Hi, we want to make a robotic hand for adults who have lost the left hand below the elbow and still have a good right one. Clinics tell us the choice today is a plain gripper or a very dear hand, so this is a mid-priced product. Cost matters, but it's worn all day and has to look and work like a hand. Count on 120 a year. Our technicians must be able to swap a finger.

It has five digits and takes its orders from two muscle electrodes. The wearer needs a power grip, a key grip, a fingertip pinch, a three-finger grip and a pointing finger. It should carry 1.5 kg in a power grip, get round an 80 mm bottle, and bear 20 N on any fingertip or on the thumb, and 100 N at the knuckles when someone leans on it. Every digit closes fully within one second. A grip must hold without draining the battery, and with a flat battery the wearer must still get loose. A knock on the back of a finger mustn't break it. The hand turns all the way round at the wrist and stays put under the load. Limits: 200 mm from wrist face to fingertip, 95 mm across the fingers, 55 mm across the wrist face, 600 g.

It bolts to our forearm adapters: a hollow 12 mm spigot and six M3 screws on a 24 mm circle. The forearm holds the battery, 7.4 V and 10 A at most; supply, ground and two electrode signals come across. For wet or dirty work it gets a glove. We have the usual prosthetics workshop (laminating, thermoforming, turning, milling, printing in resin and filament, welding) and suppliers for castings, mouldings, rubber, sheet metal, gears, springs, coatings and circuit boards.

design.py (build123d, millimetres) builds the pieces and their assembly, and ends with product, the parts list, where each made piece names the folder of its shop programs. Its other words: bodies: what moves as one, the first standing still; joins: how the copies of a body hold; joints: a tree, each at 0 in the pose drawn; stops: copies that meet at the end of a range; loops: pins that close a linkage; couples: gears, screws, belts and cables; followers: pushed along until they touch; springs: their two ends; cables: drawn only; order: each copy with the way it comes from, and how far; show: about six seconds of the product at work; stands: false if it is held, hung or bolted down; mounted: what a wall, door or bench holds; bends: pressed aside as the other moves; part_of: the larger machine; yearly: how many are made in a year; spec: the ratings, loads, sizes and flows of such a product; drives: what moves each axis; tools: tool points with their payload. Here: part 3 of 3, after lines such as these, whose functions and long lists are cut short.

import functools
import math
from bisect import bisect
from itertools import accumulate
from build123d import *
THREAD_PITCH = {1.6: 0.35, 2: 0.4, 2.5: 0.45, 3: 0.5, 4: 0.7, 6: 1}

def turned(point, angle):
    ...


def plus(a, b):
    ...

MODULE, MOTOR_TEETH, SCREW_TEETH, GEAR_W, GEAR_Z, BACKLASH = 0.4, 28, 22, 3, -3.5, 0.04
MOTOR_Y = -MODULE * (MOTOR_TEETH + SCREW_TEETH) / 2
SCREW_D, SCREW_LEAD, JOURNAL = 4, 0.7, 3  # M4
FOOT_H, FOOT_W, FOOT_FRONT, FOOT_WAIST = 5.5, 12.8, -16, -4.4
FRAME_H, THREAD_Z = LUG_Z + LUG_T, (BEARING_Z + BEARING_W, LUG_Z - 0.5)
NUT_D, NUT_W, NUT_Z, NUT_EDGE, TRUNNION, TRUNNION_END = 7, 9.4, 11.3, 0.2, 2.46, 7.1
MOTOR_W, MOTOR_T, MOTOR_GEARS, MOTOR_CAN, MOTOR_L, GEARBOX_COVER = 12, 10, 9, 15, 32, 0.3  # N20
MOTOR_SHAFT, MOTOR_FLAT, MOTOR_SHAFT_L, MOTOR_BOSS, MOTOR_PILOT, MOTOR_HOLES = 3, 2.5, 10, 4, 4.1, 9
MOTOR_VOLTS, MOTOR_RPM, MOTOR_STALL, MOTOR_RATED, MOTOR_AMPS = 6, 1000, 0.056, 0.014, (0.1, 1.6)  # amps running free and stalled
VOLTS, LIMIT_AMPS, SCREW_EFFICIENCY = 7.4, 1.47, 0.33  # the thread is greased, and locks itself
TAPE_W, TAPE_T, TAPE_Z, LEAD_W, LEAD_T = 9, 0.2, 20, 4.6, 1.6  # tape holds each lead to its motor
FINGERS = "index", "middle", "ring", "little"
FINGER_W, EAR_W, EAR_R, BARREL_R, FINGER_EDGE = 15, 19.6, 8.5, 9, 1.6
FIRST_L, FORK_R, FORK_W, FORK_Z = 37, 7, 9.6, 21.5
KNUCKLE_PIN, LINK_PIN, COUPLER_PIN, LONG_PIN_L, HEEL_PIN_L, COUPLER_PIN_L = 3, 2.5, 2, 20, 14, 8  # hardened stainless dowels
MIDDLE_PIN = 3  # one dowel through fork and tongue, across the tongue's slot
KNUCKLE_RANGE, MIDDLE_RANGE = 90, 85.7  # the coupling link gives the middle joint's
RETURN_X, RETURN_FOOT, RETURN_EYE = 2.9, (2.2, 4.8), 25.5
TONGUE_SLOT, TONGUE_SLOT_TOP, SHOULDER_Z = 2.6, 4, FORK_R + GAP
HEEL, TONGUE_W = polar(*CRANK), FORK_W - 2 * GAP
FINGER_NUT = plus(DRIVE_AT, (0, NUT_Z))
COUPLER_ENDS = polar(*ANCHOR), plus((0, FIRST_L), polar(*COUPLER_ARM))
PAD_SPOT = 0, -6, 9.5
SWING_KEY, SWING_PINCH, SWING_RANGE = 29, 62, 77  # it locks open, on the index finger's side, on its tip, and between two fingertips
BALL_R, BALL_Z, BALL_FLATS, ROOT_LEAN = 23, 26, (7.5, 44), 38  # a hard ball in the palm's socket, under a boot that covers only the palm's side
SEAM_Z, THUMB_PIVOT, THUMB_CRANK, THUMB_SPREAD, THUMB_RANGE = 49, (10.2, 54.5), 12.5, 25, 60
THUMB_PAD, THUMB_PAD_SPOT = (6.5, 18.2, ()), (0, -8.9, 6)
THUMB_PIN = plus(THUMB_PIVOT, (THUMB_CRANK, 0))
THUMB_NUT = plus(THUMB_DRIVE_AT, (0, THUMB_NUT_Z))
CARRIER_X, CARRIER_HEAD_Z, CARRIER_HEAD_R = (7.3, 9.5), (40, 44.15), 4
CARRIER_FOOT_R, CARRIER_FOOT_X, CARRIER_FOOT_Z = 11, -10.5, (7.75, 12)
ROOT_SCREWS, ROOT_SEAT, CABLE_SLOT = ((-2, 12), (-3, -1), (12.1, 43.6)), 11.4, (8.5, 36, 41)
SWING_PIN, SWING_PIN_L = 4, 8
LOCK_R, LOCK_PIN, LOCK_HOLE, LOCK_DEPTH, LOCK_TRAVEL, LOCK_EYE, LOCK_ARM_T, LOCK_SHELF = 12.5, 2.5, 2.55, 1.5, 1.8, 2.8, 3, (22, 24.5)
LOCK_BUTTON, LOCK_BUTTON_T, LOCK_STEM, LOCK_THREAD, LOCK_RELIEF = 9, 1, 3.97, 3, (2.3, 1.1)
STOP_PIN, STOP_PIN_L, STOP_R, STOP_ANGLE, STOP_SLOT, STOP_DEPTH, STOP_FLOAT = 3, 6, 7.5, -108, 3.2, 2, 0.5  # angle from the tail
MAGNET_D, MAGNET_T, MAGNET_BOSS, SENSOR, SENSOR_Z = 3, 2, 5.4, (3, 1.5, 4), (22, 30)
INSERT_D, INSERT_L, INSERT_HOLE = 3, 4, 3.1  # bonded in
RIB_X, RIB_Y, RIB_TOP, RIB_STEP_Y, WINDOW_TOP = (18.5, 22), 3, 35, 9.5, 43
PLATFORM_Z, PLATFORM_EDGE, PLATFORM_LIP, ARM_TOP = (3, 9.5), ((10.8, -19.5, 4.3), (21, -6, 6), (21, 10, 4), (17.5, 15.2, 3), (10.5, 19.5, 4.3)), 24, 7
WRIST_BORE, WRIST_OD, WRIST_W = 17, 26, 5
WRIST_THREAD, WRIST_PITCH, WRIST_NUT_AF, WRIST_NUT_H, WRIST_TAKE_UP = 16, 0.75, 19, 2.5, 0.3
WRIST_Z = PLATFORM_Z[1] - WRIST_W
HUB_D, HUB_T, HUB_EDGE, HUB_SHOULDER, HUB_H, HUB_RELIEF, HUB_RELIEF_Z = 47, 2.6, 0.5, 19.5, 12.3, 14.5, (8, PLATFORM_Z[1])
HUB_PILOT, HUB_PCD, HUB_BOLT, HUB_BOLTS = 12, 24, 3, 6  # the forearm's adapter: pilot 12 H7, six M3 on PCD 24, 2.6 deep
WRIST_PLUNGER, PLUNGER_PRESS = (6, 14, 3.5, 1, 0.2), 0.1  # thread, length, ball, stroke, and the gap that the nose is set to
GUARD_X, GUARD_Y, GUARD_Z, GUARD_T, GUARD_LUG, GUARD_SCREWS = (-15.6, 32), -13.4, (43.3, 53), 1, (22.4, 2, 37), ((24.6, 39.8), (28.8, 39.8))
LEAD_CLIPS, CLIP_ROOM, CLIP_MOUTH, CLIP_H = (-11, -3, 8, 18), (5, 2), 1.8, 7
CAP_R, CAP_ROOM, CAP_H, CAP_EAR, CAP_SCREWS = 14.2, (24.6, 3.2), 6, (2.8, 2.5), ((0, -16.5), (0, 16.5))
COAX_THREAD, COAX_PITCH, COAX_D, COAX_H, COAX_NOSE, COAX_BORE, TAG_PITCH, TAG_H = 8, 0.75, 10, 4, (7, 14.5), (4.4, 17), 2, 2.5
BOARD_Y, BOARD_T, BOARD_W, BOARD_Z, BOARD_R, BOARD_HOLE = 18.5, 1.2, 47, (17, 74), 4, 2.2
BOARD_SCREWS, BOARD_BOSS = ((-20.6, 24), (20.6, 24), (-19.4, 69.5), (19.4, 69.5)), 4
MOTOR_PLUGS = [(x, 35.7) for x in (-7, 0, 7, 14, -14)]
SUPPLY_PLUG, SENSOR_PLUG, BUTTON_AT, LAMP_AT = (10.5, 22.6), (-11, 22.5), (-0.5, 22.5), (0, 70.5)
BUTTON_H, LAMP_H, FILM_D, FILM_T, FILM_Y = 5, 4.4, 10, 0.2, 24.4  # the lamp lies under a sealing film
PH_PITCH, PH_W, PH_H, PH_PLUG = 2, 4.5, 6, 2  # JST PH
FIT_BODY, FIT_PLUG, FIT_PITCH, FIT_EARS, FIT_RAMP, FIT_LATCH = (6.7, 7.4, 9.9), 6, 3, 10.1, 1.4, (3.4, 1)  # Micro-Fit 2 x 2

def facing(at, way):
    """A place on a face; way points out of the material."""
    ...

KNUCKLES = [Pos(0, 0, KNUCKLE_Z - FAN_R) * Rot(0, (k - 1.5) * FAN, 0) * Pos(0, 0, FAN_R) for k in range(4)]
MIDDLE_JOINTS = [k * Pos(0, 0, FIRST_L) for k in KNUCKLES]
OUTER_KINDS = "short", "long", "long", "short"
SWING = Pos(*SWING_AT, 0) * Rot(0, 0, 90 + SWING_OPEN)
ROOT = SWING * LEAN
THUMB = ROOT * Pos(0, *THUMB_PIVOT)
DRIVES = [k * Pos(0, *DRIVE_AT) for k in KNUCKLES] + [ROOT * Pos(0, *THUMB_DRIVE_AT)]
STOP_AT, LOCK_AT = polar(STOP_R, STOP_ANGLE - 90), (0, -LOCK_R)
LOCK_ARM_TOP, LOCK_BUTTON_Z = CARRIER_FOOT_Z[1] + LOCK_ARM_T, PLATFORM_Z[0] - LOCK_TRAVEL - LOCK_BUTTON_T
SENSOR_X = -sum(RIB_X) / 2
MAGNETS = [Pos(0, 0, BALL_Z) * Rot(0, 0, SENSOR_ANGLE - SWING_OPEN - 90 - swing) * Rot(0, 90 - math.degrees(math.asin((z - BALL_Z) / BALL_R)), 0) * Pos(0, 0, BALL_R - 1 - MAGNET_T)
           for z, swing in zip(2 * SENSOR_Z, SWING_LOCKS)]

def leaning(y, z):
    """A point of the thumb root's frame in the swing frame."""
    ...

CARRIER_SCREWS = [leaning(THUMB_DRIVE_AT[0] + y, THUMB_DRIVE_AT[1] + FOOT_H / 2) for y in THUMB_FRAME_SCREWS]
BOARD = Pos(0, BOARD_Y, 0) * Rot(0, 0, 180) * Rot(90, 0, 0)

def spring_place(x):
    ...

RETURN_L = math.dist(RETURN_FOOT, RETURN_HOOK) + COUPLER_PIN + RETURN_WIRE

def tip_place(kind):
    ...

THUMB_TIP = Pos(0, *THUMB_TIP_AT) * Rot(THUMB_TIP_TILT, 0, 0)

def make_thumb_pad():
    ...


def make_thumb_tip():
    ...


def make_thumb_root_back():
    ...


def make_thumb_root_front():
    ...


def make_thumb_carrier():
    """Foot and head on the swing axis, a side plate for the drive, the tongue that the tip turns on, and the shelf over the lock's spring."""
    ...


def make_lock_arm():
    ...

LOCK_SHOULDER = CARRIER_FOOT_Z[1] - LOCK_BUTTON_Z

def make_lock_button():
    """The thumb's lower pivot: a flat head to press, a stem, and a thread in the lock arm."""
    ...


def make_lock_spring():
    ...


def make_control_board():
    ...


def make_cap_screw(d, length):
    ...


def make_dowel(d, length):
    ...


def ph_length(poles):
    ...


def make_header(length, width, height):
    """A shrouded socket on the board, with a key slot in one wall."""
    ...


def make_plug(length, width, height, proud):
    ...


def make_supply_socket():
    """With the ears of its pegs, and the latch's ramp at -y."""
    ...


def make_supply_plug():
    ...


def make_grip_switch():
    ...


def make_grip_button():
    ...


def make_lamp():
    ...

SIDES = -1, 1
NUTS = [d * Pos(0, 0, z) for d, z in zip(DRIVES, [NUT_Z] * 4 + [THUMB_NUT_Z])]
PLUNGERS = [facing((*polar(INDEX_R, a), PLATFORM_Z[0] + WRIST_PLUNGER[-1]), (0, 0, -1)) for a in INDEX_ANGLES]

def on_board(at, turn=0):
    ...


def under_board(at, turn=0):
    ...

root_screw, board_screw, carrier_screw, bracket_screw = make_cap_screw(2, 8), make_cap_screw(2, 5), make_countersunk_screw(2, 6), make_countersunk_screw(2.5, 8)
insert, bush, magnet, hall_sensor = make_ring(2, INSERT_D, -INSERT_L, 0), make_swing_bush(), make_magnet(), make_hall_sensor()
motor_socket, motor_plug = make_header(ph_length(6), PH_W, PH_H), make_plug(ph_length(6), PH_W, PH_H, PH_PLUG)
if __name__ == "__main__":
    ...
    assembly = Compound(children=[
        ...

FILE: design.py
        SWING * Pos(*STOP_AT, ARM_TOP - STOP_DEPTH + STOP_FLOAT) * make_dowel(STOP_PIN, STOP_PIN_L),  # Stop pin-1
        SWING * Pos(0, 0, CARRIER_HEAD_Z[0]) * make_dowel(SWING_PIN, SWING_PIN_L),  # Swing pin-1
        SWING * Pos(0, 0, LOCK_BUTTON_Z) * make_lock_button(),  # Lock button-1
        SWING * Pos(0, 0, CARRIER_FOOT_Z[1]) * make_lock_arm(),  # Lock arm-1
        SWING * Pos(*LOCK_AT, ARM_TOP - LOCK_DEPTH) * make_dowel(LOCK_PIN, LONG_PIN_L),  # Lock pin-1
        SWING * Pos(*LOCK_AT, LOCK_ARM_TOP) * make_lock_spring(),  # Lock spring-1
        SWING * make_thumb_carrier(),  # Thumb carrier-1
        *[SWING * facing((CARRIER_X[1], *at), (1, 0, 0)) * carrier_screw for at in CARRIER_SCREWS],  # Carrier screw
        SWING * make_thumb_root_back(),  # Thumb root back-1
        SWING * make_thumb_root_front(),  # Thumb root front-1
        *[SWING * facing((ROOT_SEAT, *leaning(*at)), (1, 0, 0)) * root_screw for at in ROOT_SCREWS[:2]],  # Root screw
        SWING * facing((ROOT_SEAT, *leaning(*ROOT_SCREWS[2])), (1, 0, 0)) * make_cap_screw(2, 20),  # Long root screw-1
        *[SWING * m * magnet for m in MAGNETS],  # Magnet
        THUMB * make_thumb_tip(),  # Thumb tip-1
        THUMB * THUMB_TIP * make_thumb_pad(),  # Thumb pad-1
        BOARD * make_control_board(),  # Control board-1
        *[on_board(at) * board_screw for at in BOARD_SCREWS],  # Board screw
        on_board(BUTTON_AT) * make_grip_switch(),  # Grip switch-1
        on_board(BUTTON_AT) * make_grip_button(),  # Grip button-1
        on_board(LAMP_AT) * make_lamp(),  # Lamp-1
        *[under_board(at, 90) * motor_socket for at in MOTOR_PLUGS],  # Motor socket
        *[under_board(at, 90) * motor_plug for at in MOTOR_PLUGS],  # Motor plug
        under_board(SENSOR_PLUG) * make_header(ph_length(4), PH_W, PH_H),  # Sensor socket-1

        under_board(SENSOR_PLUG) * make_plug(ph_length(4), PH_W, PH_H, PH_PLUG),  # Sensor plug-1
        under_board(SUPPLY_PLUG, -90) * make_supply_socket(),  # Supply socket-1
        under_board(SUPPLY_PLUG, -90) * make_supply_plug(),  # Supply plug-1
    ])


# ---------------------------------------------------------------- product
def spot(place, *point):
    return [round(v, 3) for v in (place * Pos(*point)).position]


def way(place, *direction):
    return [round(v, 5) for v in ((place * Pos(*direction)).position - place.position).normalized()]


def pair(name, n):
    return [f"{name}-{2 * n - 1}", f"{name}-{2 * n}"]


def thread(male, d, pitch, start, end):
    return {"male": male, "d": d, "pitch": pitch, "from": list(start), "to": list(end)}


def made(name, material, finish, **more):
    return {name: {"folder": name.lower().replace(" ", "_"), "material": material, "finish": finish, **more}}


def unit(name, material, finish, grams, **more):
    return {"bought": name, "material": material, "finish": finish, "grams": grams, **more}


def dowel(d, length):
    return unit(f"hardened stainless dowel pin {d} m6 x {length}, ISO 8734 C1", "stainless steel 420, hardened 52 HRC", "ground stainless steel", round(0.0061 * d * d * length, 2))


def ball_plunger(name, size, newtons):
    d, length, ball = size[:3]
    sold = f"ball plunger M{d} x {length}, slot, stainless, heavy spring, {newtons} N"
    return {name: unit(sold, "stainless steel 303", "stainless steel", round(0.0045 * d * d * length, 1), threads=[thread(True, d, THREAD_PITCH[d], (0, 0, -length), (0, 0, 0))]),
            f"{name} ball": unit(sold, "stainless steel 420, hardened", "hardened stainless steel", round(0.0041 * ball**3, 2))}


def put(copies, place=Location(), direction=(0, 0, 1), travel=20):
    return {"put": copies if isinstance(copies, list) else [copies], "from": way(place, *direction), "travel": travel}


def route(copies, place, *moves):
    return {"put": copies if isinstance(copies, list) else [copies], "path": [[round(v * math.hypot(*move), 3) for v in way(place, *move)] for move in moves]}


def hinge(name, on, moves, place, point, axis, **more):
    return {"name": name, "type": "hinge", "on": on, "moves": moves, "at": spot(place, *point), "axis": way(place, *axis), **more}


def nut_rise(nut, pivot, pin, angle):
    """How far a nut has risen when its joint has closed by angle."""
    y, z = plus(pivot, turned((pin[0] - pivot[0], pin[1] - pivot[1]), angle))
    return z - math.sqrt(math.dist(nut, pin) ** 2 - (y - nut[0]) ** 2) - nut[1]


def least_arm(linkage, ends):
    """The links' arm about their joint where it is shortest, m."""
    return min(nut_rise(*linkage, end + 0.5) - nut_rise(*linkage, end - 0.5) for end in ends) / math.radians(1) / 1000


PLASTIC, BLACK, ANODISED = "resin", "#1b1b1c plastic", "black anodised"
RUBBER = "rubber NBR", "black rubber"
N20 = "micro metal gear motor N20 high power, 6 V (3 to 9 V), 30:1, 1000 rpm, stall 0.056 N m at 1.6 A, with encoder"
CONTACTS = "tinned brass in nylon"
SWITCH = "tactile switch 6 x 6 x 5, through-hole, 4.9 N"
THRUST_BEARING = "thrust ball bearing F4-9M, 4 x 9 x 4, C0 640 N"
GEAR_UP = MOTOR_TEETH / SCREW_TEETH
NUT_SPEED = MOTOR_RPM * VOLTS / MOTOR_VOLTS / 60 * GEAR_UP * SCREW_LEAD  # 18 mm/s
THRUST = 2000 * math.pi * SCREW_EFFICIENCY / (GEAR_UP * SCREW_LEAD)  # N on the nut for each N m of the motor
MOTOR_PEAK = MOTOR_STALL * (LIMIT_AMPS - MOTOR_AMPS[0]) / (MOTOR_AMPS[1] - MOTOR_AMPS[0])  # at the bridge's current limit: 119 N on the nut
DIGITS = *FINGERS, "thumb"
RANGES = [(0, KNUCKLE_RANGE)] * 4 + [(-THUMB_SPREAD, THUMB_RANGE)]
LINKAGES = [(FINGER_NUT, (0, 0), HEEL)] * 4 + [(THUMB_NUT, THUMB_PIVOT, THUMB_PIN)]
AXES = [f"{f} knuckle" for f in FINGERS] + ["thumb flexion"]
OUTERS = "Short outer segment-1", "Long outer segment-1", "Long outer segment-2", "Short outer segment-2"
FRAMES = [f"Finger frame-{n}" for n in (1, 2, 3, 4)] + ["Thumb frame-1"]
LINKS = [pair("Finger link", n) for n in (1, 2, 3, 4)] + [pair("Thumb link", 1)]
X, Y, Z, NX, NY, NZ = (1, 0, 0), (0, 1, 0), (0, 0, 1), (-1, 0, 0), (0, -1, 0), (0, 0, -1)
HAND, PAYLOAD = Location(), 1.5

bodies = {"forearm": ["Wrist hub-1", "Detent ring-1", "Wrist bearing inner ring-1", "Wrist nut-1"],
          "palm": ["Wrist platform-1", "Wrist bearing outer ring-1", "Bearing cap-1", "Coaxial socket-1", "Chassis-1", "Thumb bracket-1", "Palm shell-1", "Back cover-1", "Thumb boot-1", "Gear guard-1", "Control board-1", "Grip switch-1", "Lamp-1",
                   "Sensor socket-1", "Sensor plug-1", "Supply socket-1", "Supply plug-1", *pair("Short pin", 3), *pair("Bracket screw", 1), *pair("Guard screw", 1), *pair("Cap screw", 1), "Button cap-1", "Window film-1", "Cover screw-1",
                   *[f"{name}-{n + 1}" for name, count in (("Base screw", 4), ("Frame screw", 8), ("Shell screw", 3), ("Insert", 3), ("Wrist plunger", 4), ("Swing bush", 2), ("Hall sensor", 2), ("Board screw", 4), ("Motor socket", 5),
                                                           ("Motor plug", 5), ("Knuckle pin", 4), ("Link pin", 4)) for n in range(count)]],
          "thumb root": ["Thumb carrier-1", "Thumb root back-1", "Thumb root front-1", "Swing pin-1", "Stop pin-1", "Knuckle pin-5", "Lock spring-1", "Long root screw-1", "Insert-4", "Insert-5", "Insert-6",
                         *pair("Carrier screw", 1), *pair("Root screw", 1), *pair("Magnet", 1), *pair("Magnet", 2)],
          "thumb lock": ["Lock arm-1", "Lock button-1", "Lock pin-1"], "thumb tip": ["Thumb tip-1", "Thumb pad-1", "Link pin-5"], "grip button": ["Grip button-1"]}
# All screws and plungers go in with medium thread locker, and the wrist's nut, once set, is bonded with the strong kind; pins, links, lead screws and the wrist's seat are greased.
# A dowel in resin slides in clean and dry; a wicking adhesive is then drawn into its seats, away from what turns on it, and the grease comes last.
joints = [hinge("wrist turn", "forearm", "palm", HAND, (0, 0, WRIST_Z + WRIST_W / 2), Z, holds_by=["Wrist plunger ball-1", "Detent ring-1"]),
          hinge("thumb swing", "palm", "thumb root", SWING, (0, 0, BALL_Z), Z, range=[0, SWING_RANGE], after={"thumb lock": LOCK_TRAVEL}, holds_by=["Lock pin-1", "Wrist platform-1"]),
          {"name": "thumb lock", "type": "slide", "on": "thumb root", "moves": "thumb lock", "at": spot(SWING, 0, 0, CARRIER_FOOT_Z[1]), "axis": list(Z), "range": [0, LOCK_TRAVEL]},
          hinge("thumb flexion", "thumb root", "thumb tip", THUMB, (0, 0, 0), X, range=list(RANGES[4])),
          {"name": "grip button", "type": "slide", "on": "palm", "moves": "grip button", "at": spot(on_board(BUTTON_AT), 0, 0, BUTTON_H), "axis": list(NY), "range": [0, 0.25]}]
joins = [["Wrist bearing inner ring-1", "Wrist hub-1", "press"], ["Wrist bearing outer ring-1", "Wrist platform-1", "press"], ["Swing bush-1", "Wrist platform-1", "press"], ["Swing bush-2", "Thumb bracket-1", "press"],
         ["Detent ring-1", "Wrist hub-1", "glue"], ["Wrist nut-1", "Wrist hub-1", "glue"], ["Thumb boot-1", "Palm shell-1", "glue"], *[[seal, "Back cover-1", "glue"] for seal in ("Button cap-1", "Window film-1")],
         *[[pin, "Wrist platform-1", "glue"] for pin in pair("Short pin", 3)], *[[pin, "Thumb carrier-1", "press"] for pin in ("Swing pin-1", "Stop pin-1", "Knuckle pin-5")],
         *[[f"Insert-{n}", "Palm shell-1" if n < 4 else "Thumb root front-1", "glue"] for n in range(1, 7)], *[[sensor, "Chassis-1", "glue"] for sensor in pair("Hall sensor", 1)],
         ["Magnet-1", "Thumb root back-1", "glue"], *[[f"Magnet-{n}", "Thumb root front-1", "glue"] for n in (2, 3, 4)], ["Thumb pad-1", "Thumb tip-1", "glue"], ["Link pin-5", "Thumb tip-1", "glue"], ["Lock pin-1", "Lock arm-1", "press"],
         *[[part, "Control board-1", "solder"] for part in ("Grip switch-1", "Lamp-1", "Sensor socket-1", "Supply socket-1", *[f"Motor socket-{n}" for n in range(1, 6)])], ["Supply plug-1", "Supply socket-1", "snap"],
         *[[f"{name} plug-{n + 1}", f"{name} socket-{n + 1}", "press"] for name, count in (("Motor", 5), ("Sensor", 1)) for n in range(count)]]  # these plugs hold by their contacts and catches, and pull out
springs = [{"copy": "Lock spring-1", "from": ["thumb lock", spot(SWING, *LOCK_AT, LOCK_ARM_TOP)], "to": ["thumb root", spot(SWING, *LOCK_AT, LOCK_SHELF[0])]}]
loops, couples, drives, followers, order = [], [], [], [], []

for n, place in enumerate(PLUNGERS, 1):
    bodies[f"detent ball {n}"] = [f"Wrist plunger ball-{n}"]
    joints.append({"name": f"detent {n}", "type": "slide", "on": "palm", "moves": f"detent ball {n}", "at": spot(place, 0, 0, 0), "axis": list(Z), "range": [-PLUNGER_PRESS, WRIST_PLUNGER[3] - PLUNGER_PRESS]})
    followers.append({"joint": f"detent {n}", "between": [f"Wrist plunger ball-{n}", "Detent ring-1"], "toward": -1})

for n, (digit, drive, at_nut, frame, links, axis, linkage, ends) in enumerate(zip(DIGITS, DRIVES, NUTS, FRAMES, LINKS, AXES, LINKAGES, RANGES), 1):
    base, buffers = ("thumb root", pair("Thumb buffer", 1)) if digit == "thumb" else ("palm", pair("Buffer", n))
    motor, shaft, cover, tape, screw, nut, wheel, pinion = (f"{name}-{n}" for name in ("Gear motor", "Motor shaft", "Gearbox cover", "Lead tape", "Lead screw", "Drive nut", "Motor gear", "Screw gear"))
    inner, outer, bush, seat, washer = (f"{name}-{n}" for name in ("Screw bearing inner ring", "Screw bearing outer ring", "Screw bush", "Thrust bearing seat", "Thrust bearing washer"))
    clips, stroke = pair("E-clip", n), [round(nut_rise(*linkage, end), 2) for end in ends]
    bodies[base] += [frame, motor, cover, tape, outer, bush, seat, *buffers, *pair("Motor screw", n)]
    bodies |= {f"{digit} motor": [shaft, wheel], f"{digit} screw": [screw, pinion, inner, washer], f"{digit} nut": [nut, *clips], f"{digit} links": links}
    joints += [hinge(f"{digit} motor", base, f"{digit} motor", drive, (0, MOTOR_Y, FOOT_H), Z), hinge(f"{digit} screw", base, f"{digit} screw", drive, (0, 0, FOOT_H), Z),
               {"name": f"{digit} nut", "type": "slide", "on": base, "moves": f"{digit} nut", "at": spot(at_nut, 0, 0, 0), "axis": way(drive, *Z), "range": stroke},
               hinge(f"{digit} links", f"{digit} nut", f"{digit} links", at_nut, (0, 0, 0), X)]
    couples += [{"follows": f"{digit} screw", "drive": f"{digit} nut", "ratio": -360 / SCREW_LEAD, "between": [screw, nut]},
                {"follows": f"{digit} motor", "drive": f"{digit} screw", "ratio": -1 / GEAR_UP, "between": [wheel, pinion]}]
    torque = THRUST * least_arm(linkage, ends)  # fully closed; an open finger has a fifth more, and in the pinch half as much again
    drives.append({"joint": axis, "by": [motor, shaft], "rated": round(MOTOR_RATED * torque, 2), "peak": round(MOTOR_PEAK * torque, 2), "speed": round((ends[1] - ends[0]) * NUT_SPEED / (stroke[1] - stroke[0]))})
    joins += [[wheel, shaft, "glue"], [tape, motor, "glue"], [cover, motor, "press"], [pinion, screw, "press"], [bush, frame, "press"], *[[part, frame, "glue"] for part in (outer, seat, *buffers)]]
    joins += [[inner, screw, "press"]]
    order += [{"group": f"{digit} gear motor", "steps": [put([motor, shaft]), put(cover, drive, NZ, 22), {"put": [tape], "in_place": "wound"}]},
              {"group": f"{digit} nut", "steps": [put(nut), *[put(link, drive, (side, 0, 0), 5) for link, side in zip(links, SIDES)], put(clips, drive, NY, 8)]},
              {"group": f"{digit} drive", "steps": [  # one arm holds the nut against the spine while the other drives the screw by its socket
                  put(frame, drive), put(bush, drive, Z, 30), put(buffers, drive, NY), route(f"@{digit} nut", drive, (0, 0, 6.5), (0, -25, 0)),
                  put([seat, washer], drive, Z, 30), put(screw, drive, Z, 65), put([outer, inner], drive, NZ, 10), put(pinion, drive, NZ, 8),
                  put(f"@{digit} gear motor", drive, Z, 65), put(pair("Motor screw", n), drive, NZ, 8), put(wheel, drive, NZ, 8)]}]

for n, (finger, knuckle, outer) in enumerate(zip(FINGERS, KNUCKLES, OUTERS), 1):
    first, rubber, coupler, heel, short, middle, foot, hook = (f"{name}-{n}" for name in ("First segment", "Finger pad", "Coupling link", "Heel pin", "Short pin", "Middle pin", "Foot pin", "Hook pin"))
    coils = pair("Return spring", n)
    bodies |= {f"{finger} first": [first, heel, foot, *coils], f"{finger} outer": [outer, rubber, short, middle], f"{finger} coupler": [coupler, hook]}
    springs += [{"copy": coil, "from": [f"{finger} first", spot(place, 0, 0, 0)], "to": [f"{finger} coupler", spot(place, 0, 0, RETURN_L)]}
                for coil, side in zip(coils, SIDES) for place in [knuckle * spring_place(side * RETURN_X)]]
    joints += [hinge(f"{finger} knuckle", "palm", f"{finger} first", knuckle, (0, 0, 0), X, range=[0, KNUCKLE_RANGE]), hinge(f"{finger} middle joint", f"{finger} first", f"{finger} outer", knuckle, (0, 0, FIRST_L), X, range=[0, MIDDLE_RANGE]),
               hinge(f"{finger} anchor", "palm", f"{finger} coupler", knuckle, (0, *COUPLER_ENDS[0]), X)]
    loops += [{"between": [f"{finger} links", f"{finger} first"], "at": spot(knuckle, 0, *HEEL), "axis": way(knuckle, *X)},
              {"between": [f"{finger} coupler", f"{finger} outer"], "at": spot(knuckle, 0, *COUPLER_ENDS[1]), "axis": way(knuckle, *X)}]
    joins += [[rubber, outer, "glue"], *[[pin, first, "glue"] for pin in (heel, foot)], *[[pin, outer, "glue"] for pin in (short, middle)], [hook, coupler, "press"],
              *[[f"{pin}-{n}", FRAMES[n - 1], "press"] for pin in ("Knuckle pin", "Link pin")]]
    tip = MIDDLE_JOINTS[n - 1] * tip_place(OUTER_KINDS[n - 1])
    order += [{"group": f"{finger} coupler", "steps": [put(coupler), put(hook, knuckle, X, 8)]},
              {"group": f"{finger} tip", "steps": [put(outer), put(rubber, tip, Z, 18), put(f"@{finger} coupler", knuckle, NZ, 10), put(short, knuckle, X, 12)]},
              {"group": f"{finger} finger", "steps": [  # last, the springs' upper hooks are drawn over their pin, through the open fork
                  put(first), put(coils, knuckle * spring_place(0), Z, 42), put(foot, knuckle, X, 16),
                  put(f"@{finger} tip", knuckle, (0, *(b - a for a, b in zip(*COUPLER_ENDS))), 55), put(middle, knuckle, X, 18)]},
              {"group": f"{finger} unit", "steps": [put(f"@{finger} drive"), put(f"@{finger} finger", knuckle, Z, 25), put(f"Knuckle pin-{n}", knuckle, X, 22), put(f"Link pin-{n}", knuckle, X, 22), put(heel, knuckle, X, 20)]}]
loops.append({"between": ["thumb links", "thumb tip"], "at": spot(ROOT, 0, *THUMB_PIN), "axis": way(ROOT, *X)})

order += [
    {"group": "thumb tip", "steps": [put("Thumb tip-1"), put("Thumb pad-1", THUMB * THUMB_TIP, Z, 22)]},
    {"group": "root back", "steps": [put("Thumb root back-1"), put("Magnet-1", SWING * MAGNETS[0], NZ, 5)]},
    {"group": "root front", "steps": [put("Thumb root front-1"), *[put(f"Magnet-{n}", SWING * MAGNETS[n - 1], NZ, 5) for n in (2, 3, 4)], put(["Insert-4", "Insert-5", "Insert-6"], SWING, X, 6)]},
    {"group": "thumb", "steps": [put("Thumb carrier-1"), put("Stop pin-1", HAND, NZ, 6), put("Swing pin-1", HAND, Z, 6), put("Lock arm-1", SWING, NX, 15), put("Lock spring-1", SWING, NX, 15), put("Lock pin-1", HAND, Z, 22),
                                 put("@thumb drive", SWING, NX), put(pair("Carrier screw", 1), SWING, X, 8), put("@thumb tip", ROOT, Z, 15), put(["Knuckle pin-5", "Link pin-5"], SWING, X, 24),
                                 put("@root back", SWING, X, 15), put("@root front", SWING, NX, 20), put([*pair("Root screw", 1), "Long root screw-1"], SWING, X, 25)]},
    {"group": "bracket", "steps": [put("Thumb bracket-1"), put("Swing bush-2", HAND, NZ, 6)]},
    {"group": "cap", "steps": [put("Bearing cap-1"), put("Coaxial socket-1")]},
    {"group": "board", "steps": [put("Control board-1"), put([*[f"Motor socket-{n}" for n in range(1, 6)], "Sensor socket-1", "Supply socket-1"], HAND, NY, 5), put(["Grip switch-1", "Grip button-1"], HAND, Y, 5), put("Lamp-1", HAND, Y, 5)]},
    {"group": "palm shell", "steps": [put("Palm shell-1"), put(["Insert-1", "Insert-2", "Insert-3"], HAND, Y, 6), put("Thumb boot-1", HAND, NY, 25)]},
    {"group": "back cover", "steps": [put("Back cover-1"), put(["Button cap-1", "Window film-1"], HAND, Y, 5)]},
    {"group": "platform", "steps": [put("Wrist platform-1"), put([*pair("Short pin", 3), "Swing bush-1"]), put(["Wrist bearing outer ring-1", "Wrist bearing inner ring-1"]),
                                    *[put([f"Wrist plunger-{n}", f"Wrist plunger ball-{n}"], travel=12) for n in (1, 2, 3, 4)]]},
    put("Wrist hub-1"), put("Detent ring-1", travel=12), put("@platform"), put("Wrist nut-1", travel=10), put("@cap", travel=18), put(pair("Cap screw", 1), travel=10),
    put("Chassis-1"), put([f"Base screw-{n}" for n in range(1, 5)], travel=12), put(pair("Hall sensor", 1), HAND, NY, 5),
    route("@thumb", HAND, (0, 0, 4), (-30, -30, 0)), put("@bracket", travel=15), put(pair("Bracket screw", 1), HAND, Y, 10), put("Lock button-1", HAND, NZ, 16),
    *[step for n, (finger, knuckle) in enumerate(zip(FINGERS, KNUCKLES), 1) for step in (put(f"@{finger} unit", knuckle, Z, 45), put(pair("Frame screw", n), HAND, Y, 10))],
    put("Gear guard-1", HAND, NY, 35), put(pair("Guard screw", 1), HAND, NY, 8), put("@board", HAND, Y, 15), put([f"Board screw-{n}" for n in range(1, 5)], HAND, Y, 8),
    route("Sensor plug-1", HAND, (0, -5, 0), (12, 0, 4), (0, -40, 0)), route("Motor plug-5", HAND, (0, -7, 0), (12, 0, 0), (0, -40, 0)), put([*[f"Motor plug-{n}" for n in range(1, 5)], "Supply plug-1"], HAND, NY, 45),
    put("@palm shell", HAND, NY, 45), put("@back cover", HAND, Y, 45), put([*[f"Shell screw-{n}" for n in (1, 2, 3)], "Cover screw-1"], HAND, Y, 15)]


def lead(cores, *stations):
    """Cores (d, colour) side by side through stations (body, place, point, heading, step from core to core)."""
    return [{"d": d, "finish": f"{colour} rubber",
             "through": [[body, spot(place, *(p + (k - (len(cores) - 1) / 2) * s for p, s in zip(point, step))), way(place, *heading)] for body, place, point, heading, step in stations]}
            for k, (d, colour) in enumerate(cores)]


# Supply: 7.4 V from the forearm's protected two-cell battery, through the coaxial socket, the red and black wires (AWG 20, 11 A) and the Micro-Fit plug (8.5 A); 8 A fuse on the board; 7.4 A at the most.
# Logic: 3.3 V, 80 mA, from the board's regulator, for the processor, five encoders, two Hall sensors and the lamp.
# Motors: a bridge each (3.7 A, 0.6 ohm), which limits its current to 1.47 A. A squeeze lasts 0.3 s; then the bridge sleeps and the screw holds the grip.
# Every opening, also by the button or on a low battery, starts at BREAK_AWAY_AMPS: 41 N mm, where the firmest grip needs 17 to 29. That lasts half a turn of the screw,
# or until the nut is back at the count where the squeeze began; so far the links push, and their barbs bear nothing. Then OPEN_AMPS holds: 26 N on the nut, 17 N in the thumb's joint.
# A digit finds its zero only after this, slowly, at HOME_AMPS: 13 N on the buffer. The processor stops the closing thumb at 20 N by its current.
# Leads: a red and a white wire (2 A) to each motor, on poles 1 and 2 of a six-pole plug, and a grey four-core lead to its encoder, on poles 3 to 6.
# Inputs: two muscle electrodes by the white and yellow wires, two linear Hall sensors by three wires each, the grip button and the battery's voltage on the board.
# The thumb's swing: +20 mT on the lower sensor is open, on the upper one key grip; -20 mT on the lower is tip pinch, on the upper tripod; under 10 mT on both, it is unlocked and isn't driven.
# Stop: the battery's switch in the forearm cuts all drives; holding the grip button opens the hand. Under 6.8 V the lamp blinks, and under 6.4 V the hand only opens.
# Without power a 1.5 hex key, put through the slot in the back of a bent knuckle, winds that finger open; the lock button lets the thumb swing away.
# The hand is splash-proof only in its glove; the board is varnished.
MOTOR_CORES, HALL_CORES, CORE_STEP = ((1.6, "grey"), (1, "white"), (1, "red")), ((0.7, "red"), (0.7, "black"), (0.7, "blue")), 1.4
HALL_POLES = (1, 4, 2), (1, 4, 3)  # supply, ground and signal of the lower and the upper sensor, on the four-pole plug
LEAD_Y, LEAD_Z, LEAD_BEND, LEAD_OFF = GUARD_Y - CLIP_ROOM[1] / 2, 31.5, 9, LEAD_T / 2
PLUG_Y, ENCODER_Z = BOARD_Y - PH_H - PH_PLUG, FOOT_H + MOTOR_GEARS + MOTOR_CAN + 2.5
ALONG_X, ALONG_Z = (CORE_STEP, 0, 0), (0, 0, CORE_STEP)
plugged = [("palm", HAND, (x, PLUG_Y, z + 1.5 * PH_PITCH), Y, (0, 0, PH_PITCH)) for x, z in MOTOR_PLUGS]
cables = []
on_motor = lambda body, drive, *more: [(body, drive, (0, MOTOR_Y - MOTOR_T / 2 - LEAD_OFF - off, z), NZ, ALONG_X) for off, z in ((0, ENCODER_Z), (0, TAPE_Z), *more)]
for drive, (x, _), clip, plug in zip(DRIVES, MOTOR_PLUGS, LEAD_CLIPS, plugged):
    cables += lead(MOTOR_CORES, *on_motor("palm", drive), *[("palm", HAND, (clip, LEAD_Y, GUARD_Z[0] + z), NZ, ALONG_X) for z in (CLIP_H, 0)], ("palm", HAND, (x, LEAD_Y + LEAD_BEND, LEAD_Z), Y, ALONG_X), plug)
cables += lead(MOTOR_CORES, *on_motor("thumb root", DRIVES[4], (GEARBOX_COVER, FOOT_H + MOTOR_GEARS), (GEARBOX_COVER, 9.5)), ("thumb root", ROOT, (0, -2.5, 5.5), NY, ALONG_X),
               ("thumb root", SWING, (-6, -12, 38.4), (-0.25, -1, 0.05), ALONG_Z), ("thumb root", SWING, (-6.5, -19, 38.6), (0.15, -1, 0), ALONG_Z), ("palm", HAND, (-10.5, -5, 39), Y, ALONG_Z), plugged[4])
for z, side, poles in zip(SENSOR_Z, SIDES, HALL_POLES):
    for leg, (core, pole) in enumerate(zip(HALL_CORES, poles), -1):
        cables += lead([core], ("palm", HAND, (SENSOR_X + SENSOR[0] / 2, RIB_Y + SENSOR[1] / 2, z + leg), X, Z),
                       ("palm", HAND, (SENSOR_PLUG[0] + (2.5 - pole) * PH_PITCH, PLUG_Y, SENSOR_PLUG[1] + side * core[0] / 2), Y, Z))
for k, core in enumerate(((1, "yellow"), (1, "white"), (1.6, "red"), (1.6, "black"))):
    tag, pole = (1.5 - k) * TAG_PITCH, plus(SUPPLY_PLUG, ((k // 2 - 0.5) * FIT_PITCH, (k % 2 - 0.5) * FIT_PITCH))
    tag_z, bow = PLATFORM_Z[1] + CAP_H + COAX_H + TAG_H / 2, (pole[0] - tag) / 2
    stations = ((tag, -0.7, tag_z), NY), ((tag + bow, -0.7 - bow, (tag_z + pole[1]) / 2), (1, 0, (pole[1] - tag_z) / bow / 2)), ((pole[0], -0.7, pole[1]), Y), ((pole[0], BOARD_Y - FIT_BODY[2] - FIT_PLUG, pole[1]), Y)
    cables += lead([core], *[("palm", HAND, point, heading, X) for point, heading in stations])


def grip(seconds, swing, lock, *angles, wrist=0):
    return {"move": dict(zip(AXES, angles)) | {"thumb swing": swing, "thumb lock": lock * LOCK_TRAVEL, "wrist turn": wrist}, "seconds": seconds}


product = {
    "name": "Five-finger myoelectric prosthetic hand",
    "yearly": 120,
    "pieces": {
        **made("Palm shell", PLASTIC, BLACK), **made("Back cover", PLASTIC, BLACK), **made("First segment", PLASTIC, BLACK), **made("Long outer segment", PLASTIC, BLACK), **made("Short outer segment", PLASTIC, BLACK),
        **made("Thumb root back", PLASTIC, BLACK), **made("Thumb root front", PLASTIC, BLACK), **made("Thumb tip", PLASTIC, BLACK), **made("Gear guard", PLASTIC, BLACK),
        **made("Finger pad", *RUBBER), **made("Thumb pad", *RUBBER), **made("Thumb boot", *RUBBER), **made("Button cap", *RUBBER), **made("Buffer", *RUBBER), **made("Thumb buffer", *RUBBER),
        **made("Finger frame", "aluminium 7075-T6", ANODISED), **made("Thumb frame", "aluminium 7075-T6", ANODISED), **made("Thumb carrier", "aluminium 7075-T6", ANODISED),
        **made("Chassis", "aluminium 6061-T6", ANODISED), **made("Thumb bracket", "aluminium 7075-T6", ANODISED), **made("Wrist platform", "aluminium 7075-T6", ANODISED),
        **made("Bearing cap", "aluminium 6061-T6", ANODISED, threads=[thread(False, COAX_THREAD, COAX_PITCH, (0, 0, CAP_H), (0, 0, CAP_ROOM[1]))]),
        **made("Wrist hub", "aluminium 7075-T6", ANODISED, threads=[thread(True, WRIST_THREAD, WRIST_PITCH, (0, 0, HUB_RELIEF_Z[1]), (0, 0, HUB_H))]),
        **made("Detent ring", "stainless steel 420", "stainless steel"), **made("Return spring", "stainless steel 304", "stainless steel"),
        **made("Lock arm", "stainless steel 304", "stainless steel", threads=[thread(False, LOCK_THREAD, THREAD_PITCH[LOCK_THREAD], (0, 0, 0), (0, 0, LOCK_ARM_T))]), **made("Lock spring", "stainless steel 304", "stainless steel"),
        **made("Lock button", "stainless steel 303", "stainless steel", threads=[thread(True, LOCK_THREAD, THREAD_PITCH[LOCK_THREAD], (0, 0, LOCK_SHOULDER + LOCK_RELIEF[1]), (0, 0, LOCK_SHOULDER + LOCK_ARM_T))]),
        **made("Lead screw", "stainless steel 303", "stainless steel", threads=[thread(True, SCREW_D, SCREW_LEAD, (0, 0, THREAD_Z[0]), (0, 0, THREAD_Z[1]))]),
        **made("Drive nut", "phosphor bronze", "bronze", threads=[thread(False, SCREW_D, SCREW_LEAD, (-NUT_D / 2, 0, 0), (NUT_D / 2, 0, 0))]),
        **made("Motor gear", "brass C360", "brass"), **made("Screw gear", "stainless steel 303", "stainless steel"),
        **made("Finger link", "stainless spring steel 301", "stainless steel"), **made("Thumb link", "stainless steel 304", "stainless steel"), **made("Coupling link", "stainless steel 304", "stainless steel"),
        **made("Control board", "FR4", "green"),
        "Gear motor": unit(N20, "steel", "zinc steel", 10.5, threads=[thread(False, 1.6, 0.35, (side * MOTOR_HOLES / 2, 0, 0), (side * MOTOR_HOLES / 2, 0, -1.5)) for side in SIDES]),
        "Motor shaft": unit(N20, "steel", "steel", 1.5),
        "Gearbox cover": unit("dust cover for N20 gearbox, push-on", "pom", "black plastic", 0.17),
        "Thrust bearing seat": unit(THRUST_BEARING, "bearing steel 100Cr6, hardened", "ground steel", 0.45), "Thrust bearing washer": unit(THRUST_BEARING, "bearing steel 100Cr6, hardened", "ground steel", 0.8),
        "Screw bush": unit("wrapped plain bush 4 x 5.5 x 3, PTFE-lined, ISO 3547", "bronze", "bronze", 0.25),
        "Screw bearing inner ring": {"bought": "BEARING 683"}, "Screw bearing outer ring": {"bought": "BEARING 683"},
        "Wrist bearing inner ring": {"bought": "BEARING 6803"}, "Wrist bearing outer ring": {"bought": "BEARING 6803"},
        "Wrist nut": unit("hex lock nut M16x0.75, 19 across flats, 2.5 high", "brass", "nickel", 2.6, threads=[thread(False, WRIST_THREAD, WRIST_PITCH, (0, 0, 0), (0, 0, WRIST_NUT_H))]),
        "Swing bush": unit("flanged plain bush 4 x 5.5 x 4, flange 9.5, plastic", "filled pa6 with solid lubricant", "dark grey plastic", 0.12),
        **ball_plunger("Wrist plunger", WRIST_PLUNGER, "28 to 40"),
        "Lead tape": unit("insulating tape 9 x 0.2, self-adhesive", "PVC", "black plastic", 0.1, flexible=True),
        "Window film": unit("sealing dot 10 x 0.2, clear polyester, self-adhesive", "PET", "clear", 0.02, flexible=True),
        "Motor screw": {"bought": "ISO4762 M1.6x5"}, "Board screw": {"bought": "ISO4762 M2x5"}, "Guard screw": {"bought": "ISO4762 M2x5"}, "Root screw": {"bought": "ISO4762 M2x8", "finish": "blackened steel"},
        "Shell screw": {"bought": "ISO4762 M2x10", "finish": "blackened steel"}, "Long root screw": {"bought": "ISO4762 M2x20", "finish": "blackened steel"}, "Base screw": {"bought": "ISO4762 M3x10"}, "Cap screw": {"bought": "ISO4762 M2.5x8"},
        "Carrier screw": {"bought": "ISO10642 M2x6"}, "Frame screw": {"bought": "ISO10642 M2.5x6"}, "Bracket screw": {"bought": "ISO10642 M2.5x8"}, "Cover screw": {"bought": "ISO4762 M2x5", "finish": "blackened steel"},
        "Insert": unit("threaded brass bush M2, 3 x 4, knurled, for bonding", "brass", "brass", 0.13, threads=[thread(False, 2, 0.4, (0, 0, 0), (0, 0, -INSERT_L))]),
        "Knuckle pin": dowel(KNUCKLE_PIN, LONG_PIN_L), "Link pin": dowel(LINK_PIN, LONG_PIN_L), "Heel pin": dowel(LINK_PIN, HEEL_PIN_L), "Short pin": dowel(COUPLER_PIN, COUPLER_PIN_L),
        "Hook pin": dowel(COUPLER_PIN, COUPLER_PIN_L), "Foot pin": dowel(COUPLER_PIN, HEEL_PIN_L),
        "Middle pin": dowel(MIDDLE_PIN, FINGER_W), "Lock pin": dowel(LOCK_PIN, LONG_PIN_L), "Stop pin": dowel(STOP_PIN, STOP_PIN_L), "Swing pin": dowel(SWING_PIN, SWING_PIN_L),
        "E-clip": {"bought": "DIN6799 1.9"}, "Magnet": {"bought": "MAGNET 3x2"},
        "Lamp": unit("green light-emitting diode T-1, 2 V 10 mA, leads trimmed", "epoxy", "green", 0.06),
        "Hall sensor": unit("linear Hall sensor DRV5055, both poles, TO-92S, 3.3 V, with leads", "epoxy", "black plastic", 0.1),
        "Coaxial socket": unit("coaxial wrist socket, 4 poles, 12 V 8 A, M8 x 0.75", "brass", "nickel", 4.5, threads=[thread(True, COAX_THREAD, COAX_PITCH, (0, 0, 0), (0, 0, CAP_ROOM[1] - CAP_H))]),
        "Grip switch": unit(SWITCH, "pa6", "black plastic", 0.25), "Grip button": unit(SWITCH, "pom", "grey plastic", 0.035),
        "Motor socket": unit("JST PH header B6B-PH-K, 6 poles, 2 A", CONTACTS, "white plastic", 0.3), "Motor plug": unit("JST PH plug PHR-6, keyed, 2 A", CONTACTS, "white plastic", 0.3),
        "Sensor socket": unit("JST PH header B4B-PH-K, 4 poles, 2 A", CONTACTS, "white plastic", 0.2), "Sensor plug": unit("JST PH plug PHR-4, keyed, 2 A", CONTACTS, "white plastic", 0.2),
        "Supply socket": unit("Micro-Fit 3.0 header 43045-0412, 4 poles, 8.5 A", CONTACTS, "black plastic", 0.8), "Supply plug": unit("Micro-Fit 3.0 plug 43025-0400, keyed, 8.5 A", CONTACTS, "black plastic", 0.8)},
    "bodies": bodies, "joins": joins, "joints": joints, "loops": loops, "couples": couples, "followers": followers, "drives": drives,
    "stops": [*[{"joint": "thumb swing", "at": end, "between": ["Stop pin-1", "Wrist platform-1"]} for end in (0, SWING_RANGE)],
              {"joint": "thumb lock", "at": 0, "between": ["Lock arm-1", "Thumb carrier-1"]}, {"joint": "thumb lock", "at": LOCK_TRAVEL, "between": ["Lock button-1", "Wrist platform-1"]}],
    "springs": springs,
    "bends": [["Thumb boot-1", "Thumb root front-1"]],
    "tools": [{"on": "Palm shell-1", "at": [0, -40, 75], "payload_kg": PAYLOAD},  # the whole load in a power grip; hooked on the fingers, each has a quarter of it
              *[{"on": outer, "at": spot(joint, 0, -FORK_R, SHOULDER_Z), "payload_kg": PAYLOAD / 4} for outer, joint in zip(OUTERS, MIDDLE_JOINTS)]],
    "cables": cables, "order": order,
    "stands": False, "mounted": ["Wrist hub-1"], "part_of": "forearm prosthesis",
    "show": [grip(0.3, 0, True, 25, 25, 25, 25, 0), grip(0.6, SWING_KEY, True, 90, 90, 90, 90, 0), grip(0.6, SWING_KEY, False, 90, 90, 90, 90, 57.5), grip(0.3, SWING_KEY, False, 90, 90, 90, 90, 25),
             grip(0.7, SWING_KEY, True, 10, 10, 10, 10, -THUMB_SPREAD), grip(0.4, SWING_RANGE, True, 10, 10, 10, 10, -THUMB_SPREAD),
             grip(0.8, SWING_RANGE, False, 51.5, 49.8, 90, 90, 21), grip(0.6, SWING_RANGE, False, 51.5, 49.8, 90, 90, 21, wrist=60),
             grip(0.5, SWING_RANGE, True, 0, 30, 90, 90, 0, wrist=60), grip(0.6, 0, True, 0, 90, 90, 90, 0, wrist=60), grip(0.8, 0, False, 0, 0, 0, 0, 0)],
    "spec": {"size": [None, None, 180], "grams": 470, "volts": VOLTS, "mates": [["Wrist hub-1", f"PCD {HUB_PCD}"]],
             "loads": [{"on": "Long outer segment-1", "newtons": 20, "way": way(MIDDLE_JOINTS[1] * tip_place("long"), *Y), "at": spot(MIDDLE_JOINTS[1] * tip_place("long"), *PAD_SPOT)},
                       {"on": "Thumb tip-1", "newtons": 20, "way": way(THUMB * THUMB_TIP, *Y), "at": spot(THUMB * THUMB_TIP, *THUMB_PAD_SPOT)}],
             "work": [{"drive": f"{digit} nut", "by": "motor", "out": axis, "travel": angle, "newtons": moment, "rated": round(MOTOR_PEAK * THRUST)}  # for the 0.3 s of a squeeze; 33 N without a limit of time
                      for digit, axis, angle, moment in (("middle", AXES[1], KNUCKLE_RANGE, 600), ("thumb", AXES[4], THUMB_RANGE, 450))]},
}
